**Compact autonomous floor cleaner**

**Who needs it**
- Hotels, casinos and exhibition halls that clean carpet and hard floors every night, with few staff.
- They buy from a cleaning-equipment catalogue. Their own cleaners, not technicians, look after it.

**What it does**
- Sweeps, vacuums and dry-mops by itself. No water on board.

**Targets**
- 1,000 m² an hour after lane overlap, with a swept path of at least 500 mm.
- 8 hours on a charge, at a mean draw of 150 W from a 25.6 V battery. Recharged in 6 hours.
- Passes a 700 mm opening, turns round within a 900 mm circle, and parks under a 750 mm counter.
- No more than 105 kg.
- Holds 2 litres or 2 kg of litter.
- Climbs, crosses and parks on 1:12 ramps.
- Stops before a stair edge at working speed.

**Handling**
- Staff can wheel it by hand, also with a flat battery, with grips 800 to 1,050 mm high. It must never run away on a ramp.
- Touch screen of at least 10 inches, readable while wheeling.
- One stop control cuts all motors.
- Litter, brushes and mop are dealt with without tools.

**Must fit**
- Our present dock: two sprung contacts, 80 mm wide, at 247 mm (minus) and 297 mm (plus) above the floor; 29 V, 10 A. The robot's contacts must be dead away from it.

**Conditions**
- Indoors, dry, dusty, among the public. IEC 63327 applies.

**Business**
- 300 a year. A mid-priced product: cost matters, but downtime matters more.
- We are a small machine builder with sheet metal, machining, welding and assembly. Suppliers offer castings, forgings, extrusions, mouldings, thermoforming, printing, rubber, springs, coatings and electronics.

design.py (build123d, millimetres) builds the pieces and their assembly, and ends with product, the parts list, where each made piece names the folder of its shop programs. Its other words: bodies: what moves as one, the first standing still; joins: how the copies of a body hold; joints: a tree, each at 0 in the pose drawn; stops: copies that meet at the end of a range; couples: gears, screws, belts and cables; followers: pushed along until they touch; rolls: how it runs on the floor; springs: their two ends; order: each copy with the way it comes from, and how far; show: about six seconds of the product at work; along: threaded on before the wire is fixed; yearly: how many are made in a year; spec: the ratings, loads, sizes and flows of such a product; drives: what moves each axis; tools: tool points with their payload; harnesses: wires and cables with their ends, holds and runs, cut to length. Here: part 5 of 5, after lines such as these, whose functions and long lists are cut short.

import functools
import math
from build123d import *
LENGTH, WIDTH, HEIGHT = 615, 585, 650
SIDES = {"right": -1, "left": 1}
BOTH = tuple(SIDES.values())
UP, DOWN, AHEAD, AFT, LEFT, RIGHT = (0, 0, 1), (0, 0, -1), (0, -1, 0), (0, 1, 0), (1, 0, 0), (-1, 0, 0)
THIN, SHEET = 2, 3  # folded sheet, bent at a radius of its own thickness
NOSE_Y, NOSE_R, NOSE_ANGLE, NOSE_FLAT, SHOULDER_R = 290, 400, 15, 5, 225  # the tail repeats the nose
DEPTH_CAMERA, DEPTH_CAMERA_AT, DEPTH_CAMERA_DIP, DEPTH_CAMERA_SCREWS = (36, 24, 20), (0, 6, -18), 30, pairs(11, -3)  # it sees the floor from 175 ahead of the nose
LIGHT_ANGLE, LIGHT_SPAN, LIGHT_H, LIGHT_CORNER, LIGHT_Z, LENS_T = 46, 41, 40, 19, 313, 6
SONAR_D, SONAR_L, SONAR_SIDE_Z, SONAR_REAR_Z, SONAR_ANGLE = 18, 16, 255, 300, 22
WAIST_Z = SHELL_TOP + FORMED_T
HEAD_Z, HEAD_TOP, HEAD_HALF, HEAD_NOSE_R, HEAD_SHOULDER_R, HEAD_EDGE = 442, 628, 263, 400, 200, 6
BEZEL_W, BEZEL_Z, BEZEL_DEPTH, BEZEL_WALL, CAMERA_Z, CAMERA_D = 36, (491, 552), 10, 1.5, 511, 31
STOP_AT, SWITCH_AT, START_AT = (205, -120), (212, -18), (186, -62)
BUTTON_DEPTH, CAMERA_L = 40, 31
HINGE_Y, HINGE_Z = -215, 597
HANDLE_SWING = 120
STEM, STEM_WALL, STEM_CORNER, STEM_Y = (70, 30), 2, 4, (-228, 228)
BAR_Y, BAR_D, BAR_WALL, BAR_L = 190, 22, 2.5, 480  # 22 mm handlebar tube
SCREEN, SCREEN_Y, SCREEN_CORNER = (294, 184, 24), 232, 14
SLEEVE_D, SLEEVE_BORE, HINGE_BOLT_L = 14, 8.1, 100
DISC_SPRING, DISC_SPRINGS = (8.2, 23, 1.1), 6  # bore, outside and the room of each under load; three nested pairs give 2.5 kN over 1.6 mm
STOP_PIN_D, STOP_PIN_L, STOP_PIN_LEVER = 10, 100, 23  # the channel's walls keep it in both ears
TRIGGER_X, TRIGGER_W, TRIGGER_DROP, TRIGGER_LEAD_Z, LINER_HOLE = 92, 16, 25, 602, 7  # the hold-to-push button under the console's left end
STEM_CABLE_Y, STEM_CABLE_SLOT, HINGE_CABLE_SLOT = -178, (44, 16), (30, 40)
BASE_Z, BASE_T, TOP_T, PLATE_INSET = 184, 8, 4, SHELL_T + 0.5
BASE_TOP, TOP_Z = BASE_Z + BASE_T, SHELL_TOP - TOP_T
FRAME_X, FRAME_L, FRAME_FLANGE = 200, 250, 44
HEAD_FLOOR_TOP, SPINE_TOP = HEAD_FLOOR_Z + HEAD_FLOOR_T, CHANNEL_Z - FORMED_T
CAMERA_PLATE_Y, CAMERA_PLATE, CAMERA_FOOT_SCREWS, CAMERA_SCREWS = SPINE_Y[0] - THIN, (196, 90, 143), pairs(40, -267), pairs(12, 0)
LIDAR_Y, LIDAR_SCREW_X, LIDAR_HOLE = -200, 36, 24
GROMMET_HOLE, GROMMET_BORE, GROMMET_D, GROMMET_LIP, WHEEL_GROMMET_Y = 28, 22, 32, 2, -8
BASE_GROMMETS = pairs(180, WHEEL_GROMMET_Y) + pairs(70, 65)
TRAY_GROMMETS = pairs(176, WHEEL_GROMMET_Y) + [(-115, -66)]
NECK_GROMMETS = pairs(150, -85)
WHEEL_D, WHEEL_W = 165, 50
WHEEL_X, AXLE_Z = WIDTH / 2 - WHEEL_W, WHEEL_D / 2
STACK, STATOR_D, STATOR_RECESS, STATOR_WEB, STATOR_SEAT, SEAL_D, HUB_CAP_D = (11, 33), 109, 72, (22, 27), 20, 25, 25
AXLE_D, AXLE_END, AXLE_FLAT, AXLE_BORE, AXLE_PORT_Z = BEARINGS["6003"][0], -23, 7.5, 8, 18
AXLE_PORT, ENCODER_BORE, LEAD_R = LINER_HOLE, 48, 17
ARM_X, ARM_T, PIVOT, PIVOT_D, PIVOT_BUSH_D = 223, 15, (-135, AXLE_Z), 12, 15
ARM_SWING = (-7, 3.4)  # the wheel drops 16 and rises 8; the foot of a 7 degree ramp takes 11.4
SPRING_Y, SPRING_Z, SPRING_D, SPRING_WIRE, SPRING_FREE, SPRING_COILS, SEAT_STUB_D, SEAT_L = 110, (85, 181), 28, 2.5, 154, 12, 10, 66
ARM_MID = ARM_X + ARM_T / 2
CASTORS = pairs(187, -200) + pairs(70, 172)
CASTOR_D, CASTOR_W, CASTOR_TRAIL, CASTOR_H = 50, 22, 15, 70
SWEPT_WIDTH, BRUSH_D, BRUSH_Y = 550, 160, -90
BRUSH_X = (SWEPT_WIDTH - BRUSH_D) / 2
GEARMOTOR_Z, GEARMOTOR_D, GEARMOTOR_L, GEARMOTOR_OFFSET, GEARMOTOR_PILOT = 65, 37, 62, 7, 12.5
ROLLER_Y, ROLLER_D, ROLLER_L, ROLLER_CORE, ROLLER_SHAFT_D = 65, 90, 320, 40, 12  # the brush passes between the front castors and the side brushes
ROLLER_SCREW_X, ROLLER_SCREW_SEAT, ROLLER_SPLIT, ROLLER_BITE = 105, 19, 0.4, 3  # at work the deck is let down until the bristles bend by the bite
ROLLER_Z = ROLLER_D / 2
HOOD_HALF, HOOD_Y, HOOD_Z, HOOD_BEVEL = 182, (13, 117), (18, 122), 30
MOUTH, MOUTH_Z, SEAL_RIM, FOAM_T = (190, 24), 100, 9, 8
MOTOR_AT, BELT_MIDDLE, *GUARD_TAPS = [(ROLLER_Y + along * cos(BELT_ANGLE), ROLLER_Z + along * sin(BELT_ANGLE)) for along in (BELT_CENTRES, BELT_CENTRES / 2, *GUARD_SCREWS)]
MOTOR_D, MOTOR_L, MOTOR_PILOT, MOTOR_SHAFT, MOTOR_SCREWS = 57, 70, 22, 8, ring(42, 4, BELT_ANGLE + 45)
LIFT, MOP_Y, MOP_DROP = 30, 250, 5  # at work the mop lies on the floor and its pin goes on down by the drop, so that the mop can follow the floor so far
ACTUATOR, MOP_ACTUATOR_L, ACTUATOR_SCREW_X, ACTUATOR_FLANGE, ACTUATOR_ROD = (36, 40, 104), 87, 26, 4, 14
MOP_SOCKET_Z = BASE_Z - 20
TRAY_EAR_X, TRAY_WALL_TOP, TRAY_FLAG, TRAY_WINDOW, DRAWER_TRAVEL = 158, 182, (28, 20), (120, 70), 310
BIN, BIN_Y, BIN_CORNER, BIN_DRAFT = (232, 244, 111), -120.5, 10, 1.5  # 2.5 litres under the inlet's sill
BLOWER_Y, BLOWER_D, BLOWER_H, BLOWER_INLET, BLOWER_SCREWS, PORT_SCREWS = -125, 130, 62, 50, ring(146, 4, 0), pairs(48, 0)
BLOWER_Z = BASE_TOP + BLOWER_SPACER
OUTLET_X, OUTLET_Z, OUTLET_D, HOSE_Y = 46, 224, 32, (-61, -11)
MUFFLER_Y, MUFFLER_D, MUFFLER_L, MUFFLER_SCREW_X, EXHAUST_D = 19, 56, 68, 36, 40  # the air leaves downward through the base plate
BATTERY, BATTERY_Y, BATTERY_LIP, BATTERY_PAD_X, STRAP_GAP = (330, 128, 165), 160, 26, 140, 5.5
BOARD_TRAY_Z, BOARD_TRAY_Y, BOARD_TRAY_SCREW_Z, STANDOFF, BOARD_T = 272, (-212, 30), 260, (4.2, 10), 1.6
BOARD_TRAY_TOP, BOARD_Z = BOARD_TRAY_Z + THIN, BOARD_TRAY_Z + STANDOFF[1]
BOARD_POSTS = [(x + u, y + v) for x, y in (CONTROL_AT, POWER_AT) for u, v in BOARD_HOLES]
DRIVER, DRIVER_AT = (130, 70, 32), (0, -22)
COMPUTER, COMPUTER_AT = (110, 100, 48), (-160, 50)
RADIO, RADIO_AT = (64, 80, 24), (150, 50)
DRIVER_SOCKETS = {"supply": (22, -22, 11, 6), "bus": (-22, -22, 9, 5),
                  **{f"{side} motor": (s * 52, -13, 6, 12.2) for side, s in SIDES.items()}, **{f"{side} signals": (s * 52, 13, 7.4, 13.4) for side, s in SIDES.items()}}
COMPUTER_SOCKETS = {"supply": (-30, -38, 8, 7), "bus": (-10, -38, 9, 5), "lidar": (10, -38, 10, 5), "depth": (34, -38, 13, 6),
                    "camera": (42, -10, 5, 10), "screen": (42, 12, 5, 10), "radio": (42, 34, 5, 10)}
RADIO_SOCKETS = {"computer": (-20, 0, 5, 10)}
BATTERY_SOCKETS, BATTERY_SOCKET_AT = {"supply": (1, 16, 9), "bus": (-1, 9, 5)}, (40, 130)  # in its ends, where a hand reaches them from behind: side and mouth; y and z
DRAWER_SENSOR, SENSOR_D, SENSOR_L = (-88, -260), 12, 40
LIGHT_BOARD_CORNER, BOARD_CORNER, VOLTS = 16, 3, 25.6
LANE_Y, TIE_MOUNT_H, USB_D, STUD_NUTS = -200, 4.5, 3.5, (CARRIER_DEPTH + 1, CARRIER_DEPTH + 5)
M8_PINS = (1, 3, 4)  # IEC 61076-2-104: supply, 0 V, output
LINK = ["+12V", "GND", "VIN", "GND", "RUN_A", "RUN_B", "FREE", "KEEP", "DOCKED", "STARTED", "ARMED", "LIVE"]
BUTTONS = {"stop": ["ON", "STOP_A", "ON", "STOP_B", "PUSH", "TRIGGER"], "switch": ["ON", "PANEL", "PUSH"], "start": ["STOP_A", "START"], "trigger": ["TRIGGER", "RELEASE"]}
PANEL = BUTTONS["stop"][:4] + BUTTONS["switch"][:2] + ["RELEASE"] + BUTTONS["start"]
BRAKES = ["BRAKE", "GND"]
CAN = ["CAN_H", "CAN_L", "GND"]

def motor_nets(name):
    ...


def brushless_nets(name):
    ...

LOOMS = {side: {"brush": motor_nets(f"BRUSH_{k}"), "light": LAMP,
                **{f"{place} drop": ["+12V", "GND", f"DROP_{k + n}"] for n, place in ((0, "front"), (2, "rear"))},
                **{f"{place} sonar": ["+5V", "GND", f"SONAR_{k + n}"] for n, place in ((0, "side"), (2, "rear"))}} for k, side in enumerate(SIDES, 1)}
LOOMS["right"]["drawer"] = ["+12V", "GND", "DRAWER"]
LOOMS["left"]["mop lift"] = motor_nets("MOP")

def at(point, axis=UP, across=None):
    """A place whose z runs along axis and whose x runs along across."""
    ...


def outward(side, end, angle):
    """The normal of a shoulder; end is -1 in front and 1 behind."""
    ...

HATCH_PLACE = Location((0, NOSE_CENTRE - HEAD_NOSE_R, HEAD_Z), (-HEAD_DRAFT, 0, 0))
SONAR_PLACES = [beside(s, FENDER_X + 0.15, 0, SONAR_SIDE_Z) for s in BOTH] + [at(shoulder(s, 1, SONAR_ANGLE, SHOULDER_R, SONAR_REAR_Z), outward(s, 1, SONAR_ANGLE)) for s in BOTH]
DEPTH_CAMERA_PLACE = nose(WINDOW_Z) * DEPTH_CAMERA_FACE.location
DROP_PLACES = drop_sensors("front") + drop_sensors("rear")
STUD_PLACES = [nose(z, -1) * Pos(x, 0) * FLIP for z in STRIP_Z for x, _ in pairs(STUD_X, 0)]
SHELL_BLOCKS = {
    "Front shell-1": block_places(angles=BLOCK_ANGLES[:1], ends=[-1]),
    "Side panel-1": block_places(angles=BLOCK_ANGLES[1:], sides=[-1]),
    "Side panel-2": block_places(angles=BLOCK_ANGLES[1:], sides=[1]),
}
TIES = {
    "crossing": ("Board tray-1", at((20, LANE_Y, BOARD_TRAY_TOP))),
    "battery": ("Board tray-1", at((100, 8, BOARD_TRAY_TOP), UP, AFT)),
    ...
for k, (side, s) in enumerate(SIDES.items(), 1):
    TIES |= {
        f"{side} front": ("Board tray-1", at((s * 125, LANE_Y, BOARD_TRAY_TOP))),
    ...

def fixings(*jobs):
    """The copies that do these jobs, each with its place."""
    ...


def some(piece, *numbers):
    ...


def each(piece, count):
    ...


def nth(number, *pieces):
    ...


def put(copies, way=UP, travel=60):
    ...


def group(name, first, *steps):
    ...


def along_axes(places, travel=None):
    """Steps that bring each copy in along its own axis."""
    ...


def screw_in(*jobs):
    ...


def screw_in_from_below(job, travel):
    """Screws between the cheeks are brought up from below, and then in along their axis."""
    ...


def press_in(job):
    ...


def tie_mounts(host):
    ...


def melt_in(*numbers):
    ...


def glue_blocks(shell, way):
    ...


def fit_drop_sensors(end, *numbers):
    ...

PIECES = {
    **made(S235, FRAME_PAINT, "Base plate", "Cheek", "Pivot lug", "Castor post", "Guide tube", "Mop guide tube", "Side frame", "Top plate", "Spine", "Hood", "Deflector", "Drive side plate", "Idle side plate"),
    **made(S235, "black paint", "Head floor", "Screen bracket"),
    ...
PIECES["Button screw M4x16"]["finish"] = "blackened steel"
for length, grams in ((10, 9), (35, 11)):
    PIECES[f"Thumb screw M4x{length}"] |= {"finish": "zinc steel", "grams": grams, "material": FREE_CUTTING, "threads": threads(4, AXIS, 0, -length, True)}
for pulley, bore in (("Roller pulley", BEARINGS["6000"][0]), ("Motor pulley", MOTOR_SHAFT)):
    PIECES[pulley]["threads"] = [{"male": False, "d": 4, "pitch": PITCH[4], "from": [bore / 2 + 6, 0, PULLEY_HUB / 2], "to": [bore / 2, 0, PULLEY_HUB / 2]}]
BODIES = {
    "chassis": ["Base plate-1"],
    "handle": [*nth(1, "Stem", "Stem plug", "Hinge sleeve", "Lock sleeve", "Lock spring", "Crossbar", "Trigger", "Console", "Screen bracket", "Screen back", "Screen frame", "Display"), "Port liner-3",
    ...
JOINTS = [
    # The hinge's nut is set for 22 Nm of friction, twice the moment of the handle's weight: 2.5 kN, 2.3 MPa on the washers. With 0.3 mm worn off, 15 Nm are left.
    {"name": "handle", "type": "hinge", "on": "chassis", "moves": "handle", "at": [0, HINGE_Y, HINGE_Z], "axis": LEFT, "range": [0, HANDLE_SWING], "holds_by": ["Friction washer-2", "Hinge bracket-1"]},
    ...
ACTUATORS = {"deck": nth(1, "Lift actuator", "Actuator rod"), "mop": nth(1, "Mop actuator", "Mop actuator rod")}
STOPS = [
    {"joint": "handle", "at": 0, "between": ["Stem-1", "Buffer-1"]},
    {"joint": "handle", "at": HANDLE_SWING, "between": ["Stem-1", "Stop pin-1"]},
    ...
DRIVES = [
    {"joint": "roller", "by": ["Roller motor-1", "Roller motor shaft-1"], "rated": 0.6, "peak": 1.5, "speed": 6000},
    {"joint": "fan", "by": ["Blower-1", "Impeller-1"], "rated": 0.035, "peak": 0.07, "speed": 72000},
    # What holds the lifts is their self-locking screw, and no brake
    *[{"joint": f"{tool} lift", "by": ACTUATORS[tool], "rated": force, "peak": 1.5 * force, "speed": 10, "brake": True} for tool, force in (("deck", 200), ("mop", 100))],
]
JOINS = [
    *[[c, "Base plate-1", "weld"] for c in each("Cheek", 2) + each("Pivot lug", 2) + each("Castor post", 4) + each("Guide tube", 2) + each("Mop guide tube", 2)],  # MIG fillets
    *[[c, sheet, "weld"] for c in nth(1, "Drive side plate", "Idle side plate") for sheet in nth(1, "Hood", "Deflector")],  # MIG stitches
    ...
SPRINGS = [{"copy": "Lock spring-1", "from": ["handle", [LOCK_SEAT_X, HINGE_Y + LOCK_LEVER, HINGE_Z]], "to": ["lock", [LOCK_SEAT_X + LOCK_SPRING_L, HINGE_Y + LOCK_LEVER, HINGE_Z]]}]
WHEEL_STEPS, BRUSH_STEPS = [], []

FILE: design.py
for k, (side, s) in enumerate(SIDES.items(), 1):
    arm, wheel, brush, out, back = f"{side} arm", f"{side} wheel", f"{side} brush", (s, 0, 0), (-s, 0, 0)
    bushes, dowels = some("Pivot bush", 2 * k - 1, 2 * k), some("Brake dowel", 3 * k - 2, 3 * k - 1, 3 * k)
    BODIES |= {
        arm: [*nth(k, "Wheel arm", "Axle cap", "Axle", "Port liner", "Wheel stator", "Encoder head", "Brake coil", "Cover bearing inner", "Hub bearing inner"), *bushes, *fixings(f"{side} cap", f"{side} peg", f"{side} brake")],
        wheel: [*nth(k, "Wheel hub", "Hub cover", "Wheel rotor", "Encoder ring", "Brake disc", "Cover bearing outer", "Hub bearing outer", "Shaft seal", "Hub cap", "Tyre"), *dowels, *fixings(f"{side} cover")],
        brush: [*nth(k, "Gearmotor shaft", "Brush hub", "Side brush"), *fixings(f"{side} hub", brush)],
    }
    JOINTS += [
        {"name": arm, "type": "hinge", "on": "chassis", "moves": arm, "at": [s * ARM_MID, *PIVOT], "axis": LEFT, "range": ARM_SWING},
        {"name": wheel, "type": "hinge", "on": arm, "moves": wheel, "at": [s * (WHEEL_X + WHEEL_W / 2), 0, AXLE_Z], "axis": LEFT},
        {"name": brush, "type": "hinge", "on": "chassis", "moves": brush, "at": [s * BRUSH_X, BRUSH_Y, GEARMOTOR_Z], "axis": [0, 0, -s]},
    ]
    STOPS += [{"joint": arm, "at": end, "between": [*fixings(f"{side} peg"), f"Cheek-{k}"]} for end in ARM_SWING]
    DRIVES += [
        {"joint": wheel, "by": nth(k, "Wheel stator", "Wheel rotor"), "rated": 5, "peak": 15, "speed": 490, "brake": True},  # 0.7 m/s; the two brakes hold 194 N, 1.7 times the pull of a 7 degree ramp
        {"joint": brush, "by": nth(k, "Gearmotor", "Gearmotor shaft"), "rated": 0.4, "peak": 1.2, "speed": 780},
    ]
    SPRINGS.append({"copy": f"Spring-{k}", "from": [arm, [s * ARM_MID, SPRING_Y, SPRING_Z[0]]], "to": ["chassis", [s * ARM_MID, SPRING_Y, SPRING_Z[1]]]})
    JOINS += [
        *[[*nth(k, a, b), "press"] for a, b in (("Wheel stator", "Axle"), ("Cover bearing inner", "Axle"), ("Hub bearing inner", "Axle"), ("Cover bearing outer", "Hub cover"),
                                                ("Hub bearing outer", "Wheel hub"), ("Shaft seal", "Hub cover"), ("Hub cap", "Wheel hub"), ("Roller bearing outer", "Bearing housing"))],
        *[[*nth(k, a, b), "glue"] for a, b in (("Wheel rotor", "Wheel hub"), ("Tyre", "Wheel hub"), ("Encoder ring", "Hub cover"),
                                               ("Port liner", "Axle"), ("Light lens", "Light housing"), ("Magnet", "Hatch post"))],
        *[[c, f"Wheel arm-{k}", "press"] for c in bushes],
        *[[c, f"Wheel hub-{k}", "press"] for c in dowels],
        *[[c, f"Charging strip-{k}", "press"] for c in some("Stud", 2 * k - 1, 2 * k)],
        *[[c, "Front shell-1", "glue"] for c in nth(k, "Light housing", "Strip carrier")],
        [f"Roller bearing inner-{k}", "Roller shaft-1", "press"],
        [f"Grip-{k}", "Crossbar-1", "press"],
        *[[c, "Hatch-1", "glue"] for c in nth(k, "Hatch post", "Hatch rest")],
        [f"Magnet-{k}", "Camera plate-1", "magnet"],
        [f"Hose clip-{k}", "Hose-1", "clamp"],
    ]
    WHEEL_STEPS += [
        group(f"{side} hub", f"Wheel hub-{k}", put(nth(k, "Hub bearing inner", "Hub bearing outer"), back), put(dowels, out), put(f"Wheel rotor-{k}", back)),
        group(f"{side} cover", f"Hub cover-{k}", put(nth(k, "Cover bearing inner", "Cover bearing outer"), out), put(f"Encoder ring-{k}", out)),
        group(wheel, f"Axle-{k}", put(f"Port liner-{k}"), put(f"Wheel stator-{k}", out), put(nth(k, "Brake coil", "Brake disc"), out), put(f"Encoder head-{k}", back), *screw_in(f"{side} brake"),
              put(f"@{side} hub", out), put(f"@{side} cover", back), *screw_in(f"{side} cover"), put(f"Shaft seal-{k}", back), put(f"Hub cap-{k}", out), put(f"Tyre-{k}", out)),
        group(arm, f"Wheel arm-{k}", put(bushes[0], out), put(bushes[1], back), put(f"@{wheel}", DOWN, 130), put(f"Axle cap-{k}", DOWN, 80), *screw_in(f"{side} cap")),
        put(f"Spring seat-{k}", DOWN), put(f"Spring-{k}", DOWN), put(f"@{arm}", DOWN, 120), put(f"Pivot pin-{k}", out), put(f"Pin clip-{k}", DOWN, 20), *screw_in_from_below(f"{side} peg", 20),
    ]
    BRUSH_STEPS += [
        group(brush, f"Brush bracket-{k}", put(nth(k, "Gearmotor", "Gearmotor shaft")), *screw_in(f"{side} gearmotor"), put(f"Brush hub-{k}", DOWN), *screw_in(f"{side} hub")),
        put(f"@{brush}", DOWN, 130), *screw_in_from_below(f"{side} bracket", 60),
    ]

for k, (x, y) in enumerate(CASTORS, 1):
    BODIES |= {f"castor {k}": [f"Castor fork-{k}"], f"castor wheel {k}": [f"Castor wheel-{k}"]}
    JOINTS += [
        {"name": f"castor {k}", "type": "hinge", "on": "chassis", "moves": f"castor {k}", "at": [x, y, CASTOR_H - 10], "axis": UP},
        {"name": f"castor wheel {k}", "type": "hinge", "on": f"castor {k}", "moves": f"castor wheel {k}", "at": [x, y + CASTOR_TRAIL, CASTOR_D / 2], "axis": LEFT},
    ]

BAY_REACH = NOSE_Y + HOOD_Y[1]
ORDER = [
    # Chassis, wheels and brush drives
    {"put": ["Base plate-1"]},
    put(each("Cheek", 2), DOWN), put(each("Pivot lug", 2), DOWN, 110), put(each("Castor post", 4) + each("Mop guide tube", 2), DOWN), put(each("Guide tube", 2)),
    put(each("Guide bush", 4)), put(some("Guide bush", 5, 6, 7, 8), DOWN), put(each("Base grommet", len(BASE_GROMMETS))), *along_axes(tie_mounts("Base plate-1"), 10),
    *WHEEL_STEPS, *BRUSH_STEPS,
    *[put(nth(k, "Castor stem", "Castor fork", "Castor wheel"), DOWN) for k in range(1, 5)],
    group("port", "Suction port-1", put("Filter seal-1", DOWN)), put("@port", DOWN), *screw_in("port"),
    put(ACTUATORS["deck"], UP, 70), *screw_in("deck actuator"), put(ACTUATORS["mop"], DOWN), *screw_in("mop actuator"),
    # Roller deck and mop lift
    *[group(f"housing {k}", f"Bearing housing-{k}", put(nth(k, "Roller bearing inner", "Roller bearing outer"), (-s, 0, 0))) for k, s in enumerate(BOTH, 1)],

    group("deck", "Hood-1", *press_in("hood nuts"), *press_in("rear lip nuts"), put(each("Door stud", 2), AFT, 20), put("Idle side plate-1", RIGHT), put("Deflector-1", LEFT, 380), put("Drive side plate-1", LEFT),
          put(each("Guide rod", 2)), *screw_in("deck guides"), put("Clevis-1"), *screw_in("deck clevis"),
          *[put(f"{piece}-{k}", (-s, 0, 0), 20) for k, s in enumerate(BOTH, 1) for piece in ("Side skirt", "Skirt bar")], *screw_in("skirts"),
          put("Roller shaft-1", LEFT, 420), put("@housing 1", RIGHT), put("@housing 2", LEFT), *screw_in("housings"),
          put(nth(1, "Roller motor", "Roller motor shaft"), RIGHT), *screw_in("roller motor"),
          put(nth(1, "Roller pulley", "Motor pulley"), LEFT), *screw_in("roller pulley", "motor pulley"),
          {"put": ["Belt-1"], "in_place": "wound"},  # the endless belt is slipped over the flanges with the motor slid in
          put("Belt cover-1", LEFT), *screw_in("belt cover"),
          put("Rear lip-1", AFT), put("Lip bar-2", AFT), *screw_in("rear lip")),
    put("@deck", DOWN, 240), {"put": ["Lift pin-1"], "path": [[0, 110, 0], [0, 0, -BASE_Z]]}, put("Lift pin clip-1", LEFT, 40),
    group("yoke", "Mop yoke-1", put(some("Guide rod", 3, 4)), *screw_in("mop guides"), put("Mop clevis-1"), *screw_in("mop clevis")),
    put("@yoke", DOWN, 240), put("Lift pin-2", AFT), put("Lift pin clip-2", LEFT, 40),
    # Air path, battery, frames and boards
    *fit_drop_sensors("rear", 3, 4), put("Drawer sensor-1"),
    put(["Blower seal-1"] + each("Spacer", 4)),
    group("blower", ["Blower-1", "Impeller-1"], put("Hose-1", AFT), put(each("Hose clip", 2), AFT), put("Muffler-1", AFT)), put("@blower"), *screw_in("blower", "muffler"),
    group("strap", "Battery strap-1", put(each("Battery pad", 2), DOWN, 180), *along_axes(tie_mounts("Battery strap-1"), 10)),
    put("Battery tray-1"), put("@strap", UP, 180), *screw_in("strap"), put("Battery-1", AFT, 200), put("Battery stop-1"), *screw_in("battery stop"),
    *[group(f"frame {k}", f"Side frame-{k}", put(list(fixings("frame nuts"))[3 * k - 3:3 * k], DOWN, 6), *along_axes(tie_mounts(f"Side frame-{k}"), 10)) for k in (1, 2)],
    put("@frame 1"), put("@frame 2"), *screw_in("frames"),
    group("electrics", "Board tray-1", *press_in("tray nuts"), put(each("Standoff", len(BOARD_POSTS)), DOWN), put(each("Tray grommet", len(TRAY_GROMMETS))), *along_axes(tie_mounts("Board tray-1"), 10),
          put(nth(1, "Control board", "Power board", "Wheel driver")), *screw_in("boards", "driver")),
    put("@electrics", AHEAD, 330), *screw_in("board tray"), put(each("Nose rib", 2)),
    # Lower shells
    *[group(f"strip {k}", f"Charging strip-{k}", put(some("Stud", 2 * k - 1, 2 * k), AHEAD), put(f"Strip carrier-{k}", AFT), put(some("Nut M4", 2 * k - 1, 2 * k), AFT)) for k in (1, 2)],
    group("window", "Window housing-1", put("Depth camera-1", Plane(DEPTH_CAMERA_PLACE).z_dir), *screw_in("depth camera"), put("Window pane-1", AHEAD)),
    group("Front shell-1", "Front shell-1", *glue_blocks("Front shell-1", AFT), put("Dock panel-1", AHEAD), put("@strip 1", AFT), put("@strip 2", AFT), put("@window", AFT),
          *[step for k, s in enumerate(BOTH, 1) for step in (put(f"Light housing-{k}", outward(-s, 1, LIGHT_ANGLE)), put(f"Light lens-{k}", outward(s, -1, LIGHT_ANGLE)),
                                                             put(f"Light board-{k}", outward(-s, 1, LIGHT_ANGLE)))], *screw_in("lights")),
    *[group(f"rear block {k}", f"Rear block-{k}", *melt_in(12 + k, 20 + k)) for k in range(1, 5)],
    group("Rear shell-1", "Rear shell-1", *[put(f"@rear block {k}", AHEAD, 40) for k in range(1, 5)], *screw_in("rear shell"),
          *along_axes(dict(zip(some("Ultrasonic sensor", 3, 4), SONAR_PLACES[2:])), 20)),
    *[group(f"Side panel-{k}", f"Side panel-{k}", *glue_blocks(f"Side panel-{k}", (-s, 0, 0)), put(f"Ultrasonic sensor-{k}", (s, 0, 0))) for k, s in enumerate(BOTH, 1)],
    put("@Rear shell-1", AFT, 200), *screw_in("rear blocks"),
    *[step for shell, way in zip(SHELL_BLOCKS, (AHEAD, RIGHT, LEFT)) for step in (put(f"@{shell}", way, 200), *screw_in(f"{shell} foot"))],
    {"put": some("Nut M4", 5, 6), "path": [[0, 12, 0], [0, 0, 150]]},  # over the charging leads' rings
    # Waist and head
    group("top", "Top plate-1", *press_in("neck nuts"), put(each("Top grommet", 2))),
    put("@top"), *screw_in("top plate"), put("Waist cover-1"), *screw_in("waist"), put("Lidar-1"), *screw_in("lidar"), put(each("Neck post", 4), UP, 80),
    group("floor", "Head floor-1", put(each("Head grommet", 2)), *along_axes(tie_mounts("Head floor-1"), 10), *fit_drop_sensors("front", 1, 2)),
    put("@floor"), *screw_in("neck"),
    group("spine", "Spine-1", *press_in("spine nuts"), *press_in("shell nuts"), *press_in("head frame nuts"), *along_axes(tie_mounts("Spine-1"), 10)),
    group("camera", "Camera plate-1", put(["Camera-1", "Camera lens-1"], AHEAD), *screw_in("camera")),
    put("@spine"), *screw_in("spine"), put("@camera", AHEAD), put(["Computer-1", "Radio-1"]), *screw_in("head units"), put(each("Head frame", 2), UP, 180), *screw_in("head frames"),
    group("head", "Head shell-1", put("Stop collar-1"), put(nth(1, "Stop button", "Main switch", "Start button", "Buffer")), put(each("Panel nut M22", 2) + ["Panel nut M19-1"], DOWN)),
    put("@head", UP, 200), *screw_in("head shell"),
    # Handle
    group("screen", "Screen frame-1", put("Display-1", AHEAD), put("Screen back-1", AHEAD), *screw_in("screen back"), put("Screen bracket-1", AHEAD), *screw_in("display")),
    group("stem", "Stem-1", put("Crossbar-1"), {"put": list(fixings("stem nuts")), "path": [[0, 0, 6], [0, 60, 0]]}, put(tie_mounts("Stem-1"), AHEAD, 130), put(nth(1, "Hinge sleeve", "Lock sleeve"), LEFT, 80),
          put("Lock spring-1", LEFT, 80), put("Lock bolt-1", LEFT), put("Lock knob-1", DOWN), *screw_in("knob"), put("Port liner-3", LEFT, 20), put("Trigger-1", LEFT, 170),
          put("Console-1"), *screw_in("console"), put("Grip-1", RIGHT, 140), put("Grip-2", LEFT, 140), put("@screen", AFT, 80), *screw_in("stem"), put("Stem plug-1", AHEAD),
          *[put(f"{piece}-{k}", (s, 0, 0), 20) for k, s in enumerate(BOTH, 1) for piece in ("Hinge plate", "Friction washer")]),
    group("handle", "Hinge bracket-1", put("@stem"), *[put(c, LEFT, 20) for c in each("Spring washer", DISC_SPRINGS)], put("Hinge bolt-1", LEFT, HINGE_BOLT_L + 5),
          put("Lock nut M8-1", RIGHT), put("Stop pin-1", RIGHT, STOP_PIN_L + 5)),
    put("@handle", UP, 200), *screw_in("hinge bracket"),
    group("hatch", "Hatch-1", put(["Camera bezel-1"], Plane(HATCH_PLACE).y_dir), put(each("Hatch post", 2) + each("Hatch rest", 2), AFT), put(each("Magnet", 2), AFT)),
    put("@hatch", AHEAD),
    # Brushes, mop and drawer
    put("Upper brush half-1", AHEAD, BAY_REACH) | {"turn": {"at": [0, ROLLER_Y, ROLLER_Z], "axis": LEFT, "angle": 90}},  # each half is laid on from ahead, and turned with the shaft
    {"put": ["Lower brush half-1"], "path": [[0, 0, -ROLLER_SHAFT_D / 2 - 1], [0, -BAY_REACH, 0]]}, *screw_in("roller brush"),
    group("door", "Hood door-1", *press_in("front lip nuts"), put("Front lip-1", AHEAD), put("Lip bar-1", AHEAD), *screw_in("front lip"), put("Mouth seal-1", AHEAD), put("Slip plate-1", AHEAD)),
    {"put": ["@door"], "path": [[0, -20, 0], [0, 0, -BASE_Z]]}, put(some("Knurled nut M5", 3, 4), AHEAD, BAY_REACH),
    group("mop", "Mop carrier-1", put(each("Mop stud", 2), DOWN), put("Mop cushion-1", DOWN), put("Mop pad-1", DOWN)),
    put("@mop", AFT, 220), {"put": each("Knurled nut M5", 2), "path": [[0, 0, 15], [0, 70, 0]]},
    group("drawer front", "Drawer front-1", put("Drawer pull-1", AFT), put(each("Drawer post", 4), AFT), put(some("Insert", 17, 18, 19, 20), AFT)),
    *[group(f"slide {k}", f"Runner-{k}", put(nth(k, "Slide channel", "Slide rail"), (-s, 0, 0)), put(list(fixings("slides"))[2 * k - 2:2 * k], (-s, 0, 0), 20),
            put(f"Pot magnet-{k}", AHEAD), put(list(fixings("catches"))[k - 1], AHEAD, 20)) for k, s in enumerate(BOTH, 1)],
    group("drawer", "Drawer tray-1", put("@drawer front", AHEAD), *screw_in("drawer front"), put("@slide 1", AFT, 260), put("@slide 2", AFT, 260), *screw_in("rails"),
          put("Bin-1", UP, 160), put("Filter-1"), put("Bin lid-1")),
    put("@drawer", AHEAD, 400), *screw_in("runners"),
    put(each("Side brush", 2), DOWN), *screw_in("right brush", "left brush"),
]


# ---------------------------------------------------------------- Wiring
# Rails
#   BAT     battery, 25.6 V, 20 A fuse. With the main switch at RUN, the start button closes the main relay, and the logic keeps it until the pack is low
#   WHEELS  25.6 V, 15 A fuse, behind both stop relays: wheel driver
#   CLEAN   25.6 V, 7.5 A fuse, behind both stop relays: roller, blower, side brushes (each behind a 0.5 A resettable fuse), lifts
#   BRAKE   25.6 V, 2 A fuse: from the stop circuit through the brake relay, or from the battery through the main switch at PUSH, the stop button's third contact and the handle's trigger
#   PC_12V  converter on the power board, 3 A: computer
#   +12V    the same, behind a 0.5 A fuse: lights, drop and drawer sensors
#   +5V     converter on the control board, 0.5 A: ultrasonic sensors, and 3.3 V for the logic
#   STRIP   charging strips, 29 V, 10 A, through a 15 A fuse and an ideal diode: never live from the battery, and they charge it flat or switched off
# Drivers, inputs and their cables
#   hub motors with their Hall sensors and encoders: wheel driver; their brakes: power board; Right wheel, Left wheel
#   roller motor, blower: built-in drivers, with speed and tacho lines to the control board; Roller, Blower
#   side brushes, mop lift, lights, drop, drawer and ultrasonic sensors: control board; Right loom, Left loom
#   deck lift, and the battery's bus: control board; Middle loom
#   stop button (a contact for each stop relay; it also drops a latch that only the start button sets), main switch, start button: power board; Panel, Buttons
#   trigger (at PUSH the brakes are off only while it is held): in series with the stop button; Trigger, Panel
#   lidar, both cameras, screen and radio: the computer's USB ports; one cable each, and an extension for the screen
# Mean draw at work, well under the motors' ratings: wheels 30 W, brakes 16, blower 44, roller 25, side brushes 8, computer and sensors 27; 150 W in all

COLOURS = {"GND": "black", "+12V": "yellow", "PC_12V": "yellow", "+5V": "orange", "CAN_H": "white", "CAN_L": "green", "LIGHT": "blue", **dict.fromkeys(("BAT", "STRIP", "WHEELS", "CLEAN", "VIN"), "red")}
HUB_LEADS = {"stator": (["U", "V", "W"], "motor", "AWG18 PTFE", 5),
             "encoder": (["HALL_5V", "HALL_0V", "HALL_U", "HALL_V", "HALL_W", "ENCODER_A", "ENCODER_B"], "signals", "AWG28 PTFE", 0.1),
             "brake": (BRAKES, "release", "AWG26 PTFE", 0.35)}


def control(socket):
    return {"board": "Control board-1", "ref": socket}


def power(socket):
    return {"board": "Power board-1", "ref": socket}


def end_on(copy, by, point, out=UP, row=LEFT, **more):
    return {"on": copy, "by": by, "at": list(point), "out": list(out), "row": list(row), **more}


def lid_socket(copy, centre, top, socket, by, **more):
    x, y, width, depth = socket
    return end_on(copy, by, (centre[0] + x, centre[1] + y, top), UP, LEFT if width >= depth else AFT, **more)


def driver(socket, by, **more):
    return lid_socket("Wheel driver-1", DRIVER_AT, BOARD_TRAY_TOP + DRIVER[2], DRIVER_SOCKETS[socket], by, **more)


def computer(socket, by):
    return lid_socket("Computer-1", COMPUTER_AT, HEAD_FLOOR_TOP + COMPUTER[2], COMPUTER_SOCKETS[socket], by)


def battery(socket, by):
    side, (y, z) = BATTERY_SOCKETS[socket][0], BATTERY_SOCKET_AT
    return end_on("Battery-1", by, (side * BATTERY[0] / 2, BATTERY_Y + y, BASE_TOP + THIN + z), (side, 0, 0), AFT)


def tie(name, bundle):
    """A cable tie round a bundle of this diameter and the mount of this name."""
    place = Plane(TIES[name][1])
    return {"tie": f"Tie mount-{list(TIES).index(name) + 1}", "at": list(place.origin + place.z_dir * (TIE_MOUNT_H + bundle / 2)), "along": list(place.x_dir)}


def wires(nets, start, end, size, amps=0.1, first=1, pins=None):
    """Wires from pin first of one end to pin 1 of the other, and so on, or to the pins that are given."""
    return [[net, f"{start}.{first + k}", f"{end}.{pins[k] if pins else k + 1}", f"{size} {COLOURS.get(net, ('grey', 'violet', 'white', 'brown')[k % 4])}", amps] for k, net in enumerate(nets)]


def lead(name, after, start, end, run, cover=None, holds=None, **contents):
    """A harness with two ends, a and b."""
    via = ["a", *run, "b"]
    return {"name": name, "after": after, "ends": {"a": start, "b": end}, "holds": holds or {}, "runs": [{"via": via, "cover": cover} if cover else via], **contents}


def usb_cable(amps):
    return [{"kind": "USB cable", "d": USB_D, "from": "a", "to": "b", "amps": amps}]


def usb(name, after, start, socket, by, run, holds=None, amps=0.5):
    return lead(name, after, start, computer(socket, by), run, holds=holds, cables=usb_cable(amps))


def brushless_wires(name, amps):
    nets = brushless_nets(name)
    return wires(nets, "a", "b", "AWG18 silicone", amps)[:2] + wires(nets, "a", "b", "AWG22 silicone")[2:]


def wheel_lead(k, side, s):
    """The leads of stator, encoder and brake meet over the axle's port, and are potted where they leave its bore."""
    def hub(along, y=0, z=0):
        return [s * (WHEEL_X + along), s * y, AXLE_Z + z]

    plugs = {"motor": "MR30", "signals": "Micro-Fit 2x4"}  # each passes the grommets when a wheel is changed
    ends = {**{name: driver(f"{side} {name}", plug, fitted_in_place=True, keyed="each lead reaches only its own socket", after="@electrics") for name, plug in plugs.items()},
            "release": power(f"J{7 + k}") | {"fitted_in_place": True, "keyed": "both sockets are wired alike", "after": "@electrics"},
            "stator": end_on(f"Wheel stator-{k}", "lead", hub(STATOR_WEB[0] - 1.5, LEAD_R), UP, AFT, pitch=2),
            "encoder": end_on(f"Encoder head-{k}", "lead", hub(AXLE_PORT_Z, 0, ENCODER_BORE / 2), DOWN, AFT, pitch=1),
            "brake": end_on(f"Brake coil-{k}", "lead", hub(STATOR_WEB[1], -LEAD_R), (-s, 0, 0), AFT, pitch=1.2)}
    holds = {"port": {"at": hub(AXLE_PORT_Z, 0, 11), "along": UP}, "potting": {"by": "glue", "on": f"Axle-{k}", "at": hub(AXLE_END + 4), "along": LEFT},
             "tie": tie(f"{side} wheel", 5.5) | {"after": "@electrics"}, "fork": {"at": [s * 105, DRIVER_AT[1], 352], "along": LEFT, "after": "@electrics"}}
    conductors = [wire for name, (nets, plug, *rest) in HUB_LEADS.items() for wire in wires(nets, plug, name, *rest)]
    brake_way = [135, [70, -45, 350]] if s > 0 else [225, [-40, -30, 356], [30, -85, 345]]
    outside = ["potting", 275, [s * 176, -5, 125], [s * 180, WHEEL_GROMMET_Y, BASE_Z], [s * 180, WHEEL_GROMMET_Y, BOARD_TRAY_Z], "tie", 125, [s * 165, -12, 350], "fork"]
    return {"name": f"{side.title()} wheel", "after": f"Encoder head-{k}", "ends": ends, "holds": holds, "wires": conductors,
            "runs": [["potting", 48, hub(AXLE_PORT_Z - 3), "port", 13.5, "encoder"],
                     ["port", 30, hub(AXLE_PORT_Z, 11, 14), "stator"], ["port", 34, hub(AXLE_PORT_Z, -11, 14), "brake"], {"via": outside, "cover": "sleeve"},
                     *[["fork", 80, name] for name in plugs], {"via": ["fork", *brake_way, "release"], "cover": "twisted"}]}


def loom(k, side, s):
    """All that hangs on one side's socket of the control board."""
    def sensor(copy, place, **more):
        place = Plane(place)
        return end_on(copy, "M8 4", place.origin + place.z_dir * SENSOR_L, place.z_dir, keyed="each branch is labelled", **more)

    def sonar(number):
        place = Plane(SONAR_PLACES[number - 1])
        return end_on(f"Ultrasonic sensor-{number}", "JST PH 3", place.origin - place.z_dir * SONAR_L, -place.z_dir, place.x_dir, keyed="each branch is labelled")

    ends = {"board": control(f"J{7 + k}"), "light": {"board": f"Light board-{k}", "ref": "J1"},
            "brush": end_on(f"Gearmotor-{k}", "spade 2.8", (s * (BRUSH_X - GEARMOTOR_OFFSET), BRUSH_Y, GEARMOTOR_Z + GEARMOTOR_L), pitch=14),
            "front drop": sensor(f"Drop sensor-{k}", DROP_PLACES[k - 1], after="@floor"), "rear drop": sensor(f"Drop sensor-{k + 2}", DROP_PLACES[k + 1]), "side sonar": sonar(k), "rear sonar": sonar(k + 2)}
    holds = {name: tie(f"{side} {name}", bundle) for name, bundle in (("front", 6), ("tray", 6), ("edge", 5), ("rear", 5), ("below", 3), ("flank", 2))}
    trunk = [["tray", 120, "edge", 125, "rear"]]
    branches = [
        ["tray", 245, [s * 172, -35, 292], [s * 172, WHEEL_GROMMET_Y - 5, BOARD_TRAY_Z], [s * 176, WHEEL_GROMMET_Y - 5, BASE_Z], [s * 184, -28, 170], "below", 60, "brush"],
        ["edge", 140, [s * 136, 40, 280], [s * 142, 58, 240], "flank", 150, [s * FRAME_X, 55, 228], "side sonar"],
        ["tray", 340, [s * 165, -118, 300], [s * 154, -89, TOP_Z], [s * 154, -89, HEAD_FLOOR_TOP], [s * 178, -135, 525], "front drop"],
        ["rear", 70, [s * 188, 135, 280], "rear drop"],
        ["rear", 400, [s * 184, 200, 290], [s * 150, 238, 262], [s * 100, 250, 228], [s * 55, 245, 262], [s * 85, 232, 300], "rear sonar"],  # its loop lets the rear shell be set aside
    ]
    if side == "right":
        ends["drawer"] = sensor("Drawer sensor-1", at((*DRAWER_SENSOR, BASE_Z)))
        trunk += [["board", 100, [-155, -145, 315], "tray"], ["board", 95, [-150, -178, 310], "front"]]
        branches += [["front", 105, [-90, -228, 290], "drawer"], ["board", 80, [-155, -160, 325], "light"]]
    else:
        ends["mop lift"] = end_on("Mop actuator-1", "JST XH 2", (0, MOP_Y - ACTUATOR[1] / 2, MOP_SOCKET_Z), AHEAD)
        holds |= {"crossing": tie("crossing", 6), "mop": tie("mop", 3)}
        trunk.append(["board", 115, [-40, -188, 315], "crossing", 107, "front", 140, [168, -170, 281], "tray"])
        branches += [["edge", 230, [120, 45, 280], [75, 62, 230], [*BASE_GROMMETS[3], BASE_Z], [62, 90, 170], "mop", 130, [25, 190, 170], "mop lift"], ["front", 90, [156, -176, 305], "light"]]
    conductors = []
    for name, nets in LOOMS[side].items():
        size, amps = ("AWG22", 0.5) if name in ("brush", "mop lift") else ("AWG26", 0.1)
        conductors += wires(nets, "board", name, size, amps, len(conductors) + 1, M8_PINS if ends[name].get("by") == "M8 4" else None)
    return {"name": f"{side.title()} loom", "after": "@Side panel-2", "ends": ends, "holds": holds, "wires": conductors,
            "runs": [{"via": via, "cover": "braid"} for via in trunk] + [{"via": via, "cover": "twisted"} for via in branches]}


def strip_end(number):
    place = Plane(STUD_PLACES[number - 1] * Pos(0, 0, STUD_NUTS[0] + 3.2))
    return end_on(f"Stud-{number}", "ring M4", place.origin, RIGHT, place.z_dir)


def inline(by, point, out, mate, after):
    return {"by": by, "at": point, "out": out, "row": LEFT, "mates": mate, "after": after}


def button_end(name, copy, point):
    """Its tabs stand in rows of three at most."""
    (x, y), z, count = point, HEAD_TOP - BUTTON_DEPTH, len(BUTTONS[name])
    tabs = {"pins": {str(k + 1): [x + 5 * (k // 2 - 1), y + 3.5 * BOTH[k % 2], z] for k in range(count)}} if count > 3 else {"pitch": 5}
    return end_on(copy, "spade 2.8", (x, y, z), DOWN, **tabs)


def panel_wires(start, ends):
    """Wires from each pin of the panel's plug or socket in turn."""
    return [[net, f"{start}.{k + 1}", end, f"AWG24 {('grey', 'violet', 'white', 'brown')[k % 4]}", 0.8] for k, (net, end) in enumerate(ends)]


RIGHT_NECK, LEFT_NECK = ([[x, y, TOP_Z], [x, y, HEAD_FLOOR_TOP]] for x, y in NECK_GROMMETS)
PANEL_PLUG, TRIGGER_PLUG, SCREEN_PLUG = ((x, y, HEAD_FLOOR_TOP + 7) for x, y in ((125, -195), (102, -215), (-144, -195)))  # behind the ends of the hatch
HARNESSES = [
    lead("Battery", "@electrics", battery("supply", "XT60"), power("J1"), [100, [198, 182, 326], "strap", 165, [150, 70, 315], "tie", 150, [104, -80, 335]],
         holds={"strap": tie("left strap", 7.5), "tie": tie("battery", 7.5)}, wires=wires(["GND", "BAT"], "a", "b", "AWG14 silicone", 13)),
    lead("Wheel supply", "@electrics", power("J3"), driver("supply", "XT30"), [100, [28, -72, 340]], "twisted", wires=wires(["GND", "WHEELS"], "a", "b", "AWG16 silicone", 5)),
    lead("Wheel bus", "@electrics", control("J3"), driver("bus", "JST PH 3"), [95, [-27, -70, 328]], "twisted", wires=wires(CAN, "a", "b", "AWG26")),
    lead("Cleaning supply", "@electrics", power("J4"), control("J1"), [75, [0, -131, 322]], wires=wires(["CLEAN", "GND"], "a", "b", "AWG18", 6)),
    lead("Link", "@electrics", power("J5"), control("J2"), [70, [0, -156, 315]], wires=wires(LINK, "a", "b", "AWG24", 0.3)),
    lead("Blower", "@electrics", end_on("Blower-1", "lead", (-35, BLOWER_Y, BLOWER_Z + BLOWER_H - 6), RIGHT, AFT), control("J7"), [185, [-112, -64, BOARD_TRAY_Z], [-108, -82, 322]], "sleeve",
         wires=brushless_wires("BLOWER", 2.2)),
    lead("Roller", "@electrics", end_on("Roller motor-1", "lead", (HOOD_HALF - MOTOR_L, *MOTOR_AT), RIGHT, AFT), control("J6"),
         [160, "below", 210, [-60, 105, 165], [*BASE_GROMMETS[2], BASE_Z], [-80, 40, 212], "above", 215, [-112, -58, 220], [-119, -68, BOARD_TRAY_Z], [-124, -85, 322]], "sleeve",
         {name: tie(f"roller {name}", 5.5) for name in ("below", "above")}, wires=brushless_wires("ROLLER", 2.8)),
    {"name": "Middle loom", "after": "@electrics", "holds": {"tie": tie("middle", 4), "strap": tie("right strap", 3)},
     "ends": {"bridge": control("J10"), "bus": control("J4"), "lift": end_on("Lift actuator-1", "JST XH 2", (0, ROLLER_Y, BASE_TOP + ACTUATOR[2])), "battery": battery("bus", "JST PH 3")},
     "runs": [{"via": via, "cover": "twisted"} for via in (["bridge", 100, [-90, -82, 308], "tie", 155, [-30, 55, 320], "lift"], ["bus", 110, [-65, -85, 308], "tie", 200, [-140, 60, 320], "strap", 95, [-185, 182, 326], "battery"])],
     "wires": wires(motor_nets("DECK"), "bridge", "lift", "AWG22", 0.5) + wires(CAN, "bus", "battery", "AWG26")},
    *[harness(k, side, s) for k, (side, s) in enumerate(SIDES.items(), 1) for harness in (wheel_lead, loom)],
    {"name": "Charging", "after": "@Front shell-1", "ends": {"board": power("J2"), "minus": strip_end(2), "plus": strip_end(4)}, "holds": {"fork": {"at": [10, -222, 305], "along": AHEAD}},
     "runs": [{"via": ["board", 190, [115, -170, 335], [30, -190, 320], "fork"], "cover": "sleeve"}, ["fork", 95, [0, -255, 270], "minus"], ["fork", 70, [3, -255, 300], "plus"]],
     "wires": [["GND", "board.1", "minus.1", "AWG16 silicone black", 10], ["STRIP", "board.2", "plus.1", "AWG16 silicone red", 10]]},
    {"name": "Computer", "after": "@Side panel-2", "holds": {"below": {"at": RIGHT_NECK[0][:2] + [TOP_Z - 15], "along": UP}, "above": {"at": RIGHT_NECK[0][:2] + [HEAD_FLOOR_TOP + 25], "along": UP}},
     "ends": {"converter": power("J7"), "bus": control("J5"), "supply": computer("supply", "JST XH 2"), "port": computer("bus", "JST PH 3")},
     "runs": [{"via": via, "cover": "twisted"} for via in (["converter", 265, [20, -172, 335], [-120, -100, 335], "below"], ["bus", 80, "below"], ["above", 145, [-175, -25, 525], "supply"], ["above", 135, [-162, -25, 520], "port"])]
     + [{"via": ["below", 120, "above"], "cover": "braid"}],
     "wires": wires(["PC_12V", "GND"], "converter", "supply", "AWG22", 2.3) + wires(CAN, "bus", "port", "AWG26")},
    {"name": "Panel", "after": "@Side panel-2", "holds": {"tie": tie("panel", 5) | {"after": "@floor"}},
     "ends": {"board": power("J6"), "plug": inline("JST SM 9", PANEL_PLUG, AFT, "Buttons.plug", "@head") | {"fitted_in_place": True},
              "handle": inline("JST SM 2", TRIGGER_PLUG, AFT, "Trigger.b", "@handle") | {"fitted_in_place": True}},
     "runs": [{"via": ["board", 295, *LEFT_NECK, [140, -105, 472], "tie", 40, "plug"], "cover": "braid"}, {"via": ["tie", 68, [112, -168, 460], "handle"], "cover": "twisted"}],
     "wires": panel_wires("board", [(net, "handle.2" if net == "RELEASE" else f"plug.{k}") for k, net in enumerate(PANEL, 1)]) + [["TRIGGER", "plug.7", "handle.1", "AWG24 grey", 0.8]]},
    # The buttons are wired on the bench. Their plug is joined through the hatch once the head shell is on.
    {"name": "Buttons", "after": "Panel nut M19-1", "holds": {"fork": {"at": [190, -80, 535], "along": DOWN}},
     "ends": {"plug": inline("JST SM 9", PANEL_PLUG, AHEAD, "Panel.plug", "@head"),
              **{name: button_end(name, copy, point) for name, copy, point in (("stop", "Stop button-1", STOP_AT), ("switch", "Main switch-1", SWITCH_AT), ("start", "Start button-1", START_AT))}},
     "runs": [{"via": ["plug", 265, [120, -232, 480], [135, -190, 510], [175, -105, 505], "fork"], "cover": "braid"},
              *[{"via": ["fork", length, name], "cover": "twisted"} for name, length in (("stop", 65), ("switch", 85), ("start", 50))]],
     "wires": panel_wires("plug", [(BUTTONS[name][pin - 1], f"{name}.{pin}") for name, pins in (("stop", (1, 2, 3, 4)), ("switch", (1, 2)), ("stop", (6,)), ("start", (1, 2))) for pin in pins])
     + [["PUSH", "switch.3", "stop.5", "AWG24 blue", 0.8]]},
    # The handle's two cables drop through the hinge's slot. They are drawn out of the spine's front windows, tied and plugged through the hatch.
    lead("Trigger", "Trigger-1", end_on("Trigger-1", "lead", (TRIGGER_X - TRIGGER_W / 2, BAR_Y, TRIGGER_LEAD_Z), RIGHT, AFT, pitch=1.6),
         inline("JST SM 2", TRIGGER_PLUG, AHEAD, "Panel.handle", "@handle") | {"fitted_in_place": True},
         [385, [STEM[0] / 2 - 8, BAR_Y, TRIGGER_LEAD_Z], [12, 160, 594], "stem", 255, [3, -150, 596], [4, STEM_CABLE_Y + 6, SPINE_TOP], [20, -150, 500], [72, -185, 484], "tie", 85, [86, -255, 470]], "sleeve",
         {"stem": tie("trigger stem", 3.5), "tie": tie("trigger", 3.5) | {"after": "@handle"}}, wires=wires(BUTTONS["trigger"], "a", "b", "AWG24 silicone", 0.8)),
    lead("Screen", "@screen", end_on("Display-1", "USB-C", (0, SCREEN_Y + SHEET, HINGE_Z), AHEAD), inline("USB-C", SCREEN_PLUG, AHEAD, "Screen extension.a", "@handle"),
         [368, "stem", 290, [-3, STEM_CABLE_Y, SPINE_TOP], [-15, -160, 500], [-65, -155, 485], "floor", 80, [-124, -246, 457]],
         holds={"stem": tie("stem", USB_D), "floor": tie("screen", USB_D) | {"after": "@handle"}}, cables=usb_cable(1)),
    usb("Screen extension", "Computer-1", inline("USB-C", SCREEN_PLUG, AFT, "Screen.b", "@handle"), "screen", "USB-C",
        [66, "tie", 265, [-105, -40, 490], [-98, 35, 555]], {"tie": tie("screen lead", USB_D)}, amps=1),
    usb("Lidar", "@Side panel-2", end_on("Lidar-1", "USB-C", (0, LIDAR_Y, WAIST_Z), DOWN), "lidar", "USB-C", [495, [-60, -150, 330], *[[x + 5, y - 3, z] for x, y, z in RIGHT_NECK], [-148, -30, 555]]),
    usb("Depth camera", "@Side panel-2", end_on("Depth camera-1", "USB-C", (DEPTH_CAMERA_PLACE * Pos(0, -DEPTH_CAMERA[1] / 2, -DEPTH_CAMERA[2] / 2)).position, -Plane(DEPTH_CAMERA_PLACE).y_dir),
        "depth", "USB-A", [545, [-25, -222, 305], [-70, -125, 345], *[[x + 4, y + 4, z] for x, y, z in RIGHT_NECK], [-135, -30, 560]]),
    usb("Camera", "Computer-1", end_on("Camera-1", "lead", (0, CAMERA_PLATE_Y, CAMERA_Z), AFT), "camera", "USB-C", [150, "tie", 255, [-65, -30, 505], [-105, 15, 550]], {"tie": tie("camera", USB_D)}),
    usb("Radio", "Computer-1", lid_socket("Radio-1", RADIO_AT, HEAD_FLOOR_TOP + RADIO[2], RADIO_SOCKETS["computer"], "USB-C"), "radio", "USB-C",
        [180, [100, 70, 520], "tie", 195, [-90, 88, 545]], {"tie": tie("radio", USB_D)}),
]

product = {
    "name": "Autonomous floor cleaner",
    "yearly": 300,
    "pieces": PIECES,
    "bodies": BODIES,
    "joins": JOINS,
    "joints": JOINTS,
    "stops": STOPS,
    "springs": SPRINGS,
    "couples": [{"follows": "roller rotor", "drive": "roller", "between": ["Motor pulley-1", "Roller pulley-1"], "belt": "Belt-1"}],
    "followers": [{"joint": "handle lock", "between": ["Lock bolt-1", "Hinge bracket-1"], "toward": 1}],
    "drives": DRIVES,
    "tools": [{"on": "Bin-1", "at": [0, BIN_Y, MOUTH_Z], "payload_kg": 2}],
    "rolls": {"along": AHEAD, "wheels": [[f"{side} wheel", f"Tyre-{k}"] for k, side in enumerate(SIDES, 1)] + [[f"castor wheel {k}", f"Castor wheel-{k}"] for k in range(1, 5)]},
    "harnesses": HARNESSES,
    "order": ORDER,
    "show": [
        {"light": True, "seconds": 0.3},
        {"move": {"deck lift": -ROLLER_BITE, "mop lift": -MOP_DROP, "mop float": MOP_DROP}, "seconds": 0.5},
        {"move": {"roll": 900, "roller": 7200, "fan": 18000, "right brush": 1800, "left brush": 1800}, "seconds": 2.5, "steady": True},
        {"move": {"deck lift": 0, "mop lift": 0, "mop float": 0}, "seconds": 0.5},
        {"move": {"deck lift": LIFT, "mop lift": LIFT, "handle": HANDLE_SWING}, "seconds": 3},
        {"move": {"drawer": DRAWER_TRAVEL}, "seconds": 1},
    ],
    "spec": {"size": [WIDTH, LENGTH, HEIGHT], "grams": 93500, "volts": VOLTS, "watts": 150, "run_hours": 8,
             "flows": [{"of": "air", "in": [0, HOOD_Y[0], MOUTH_Z], "out": [OUTLET_X, MUFFLER_Y, BASE_Z + BASE_T / 2]}]},
}
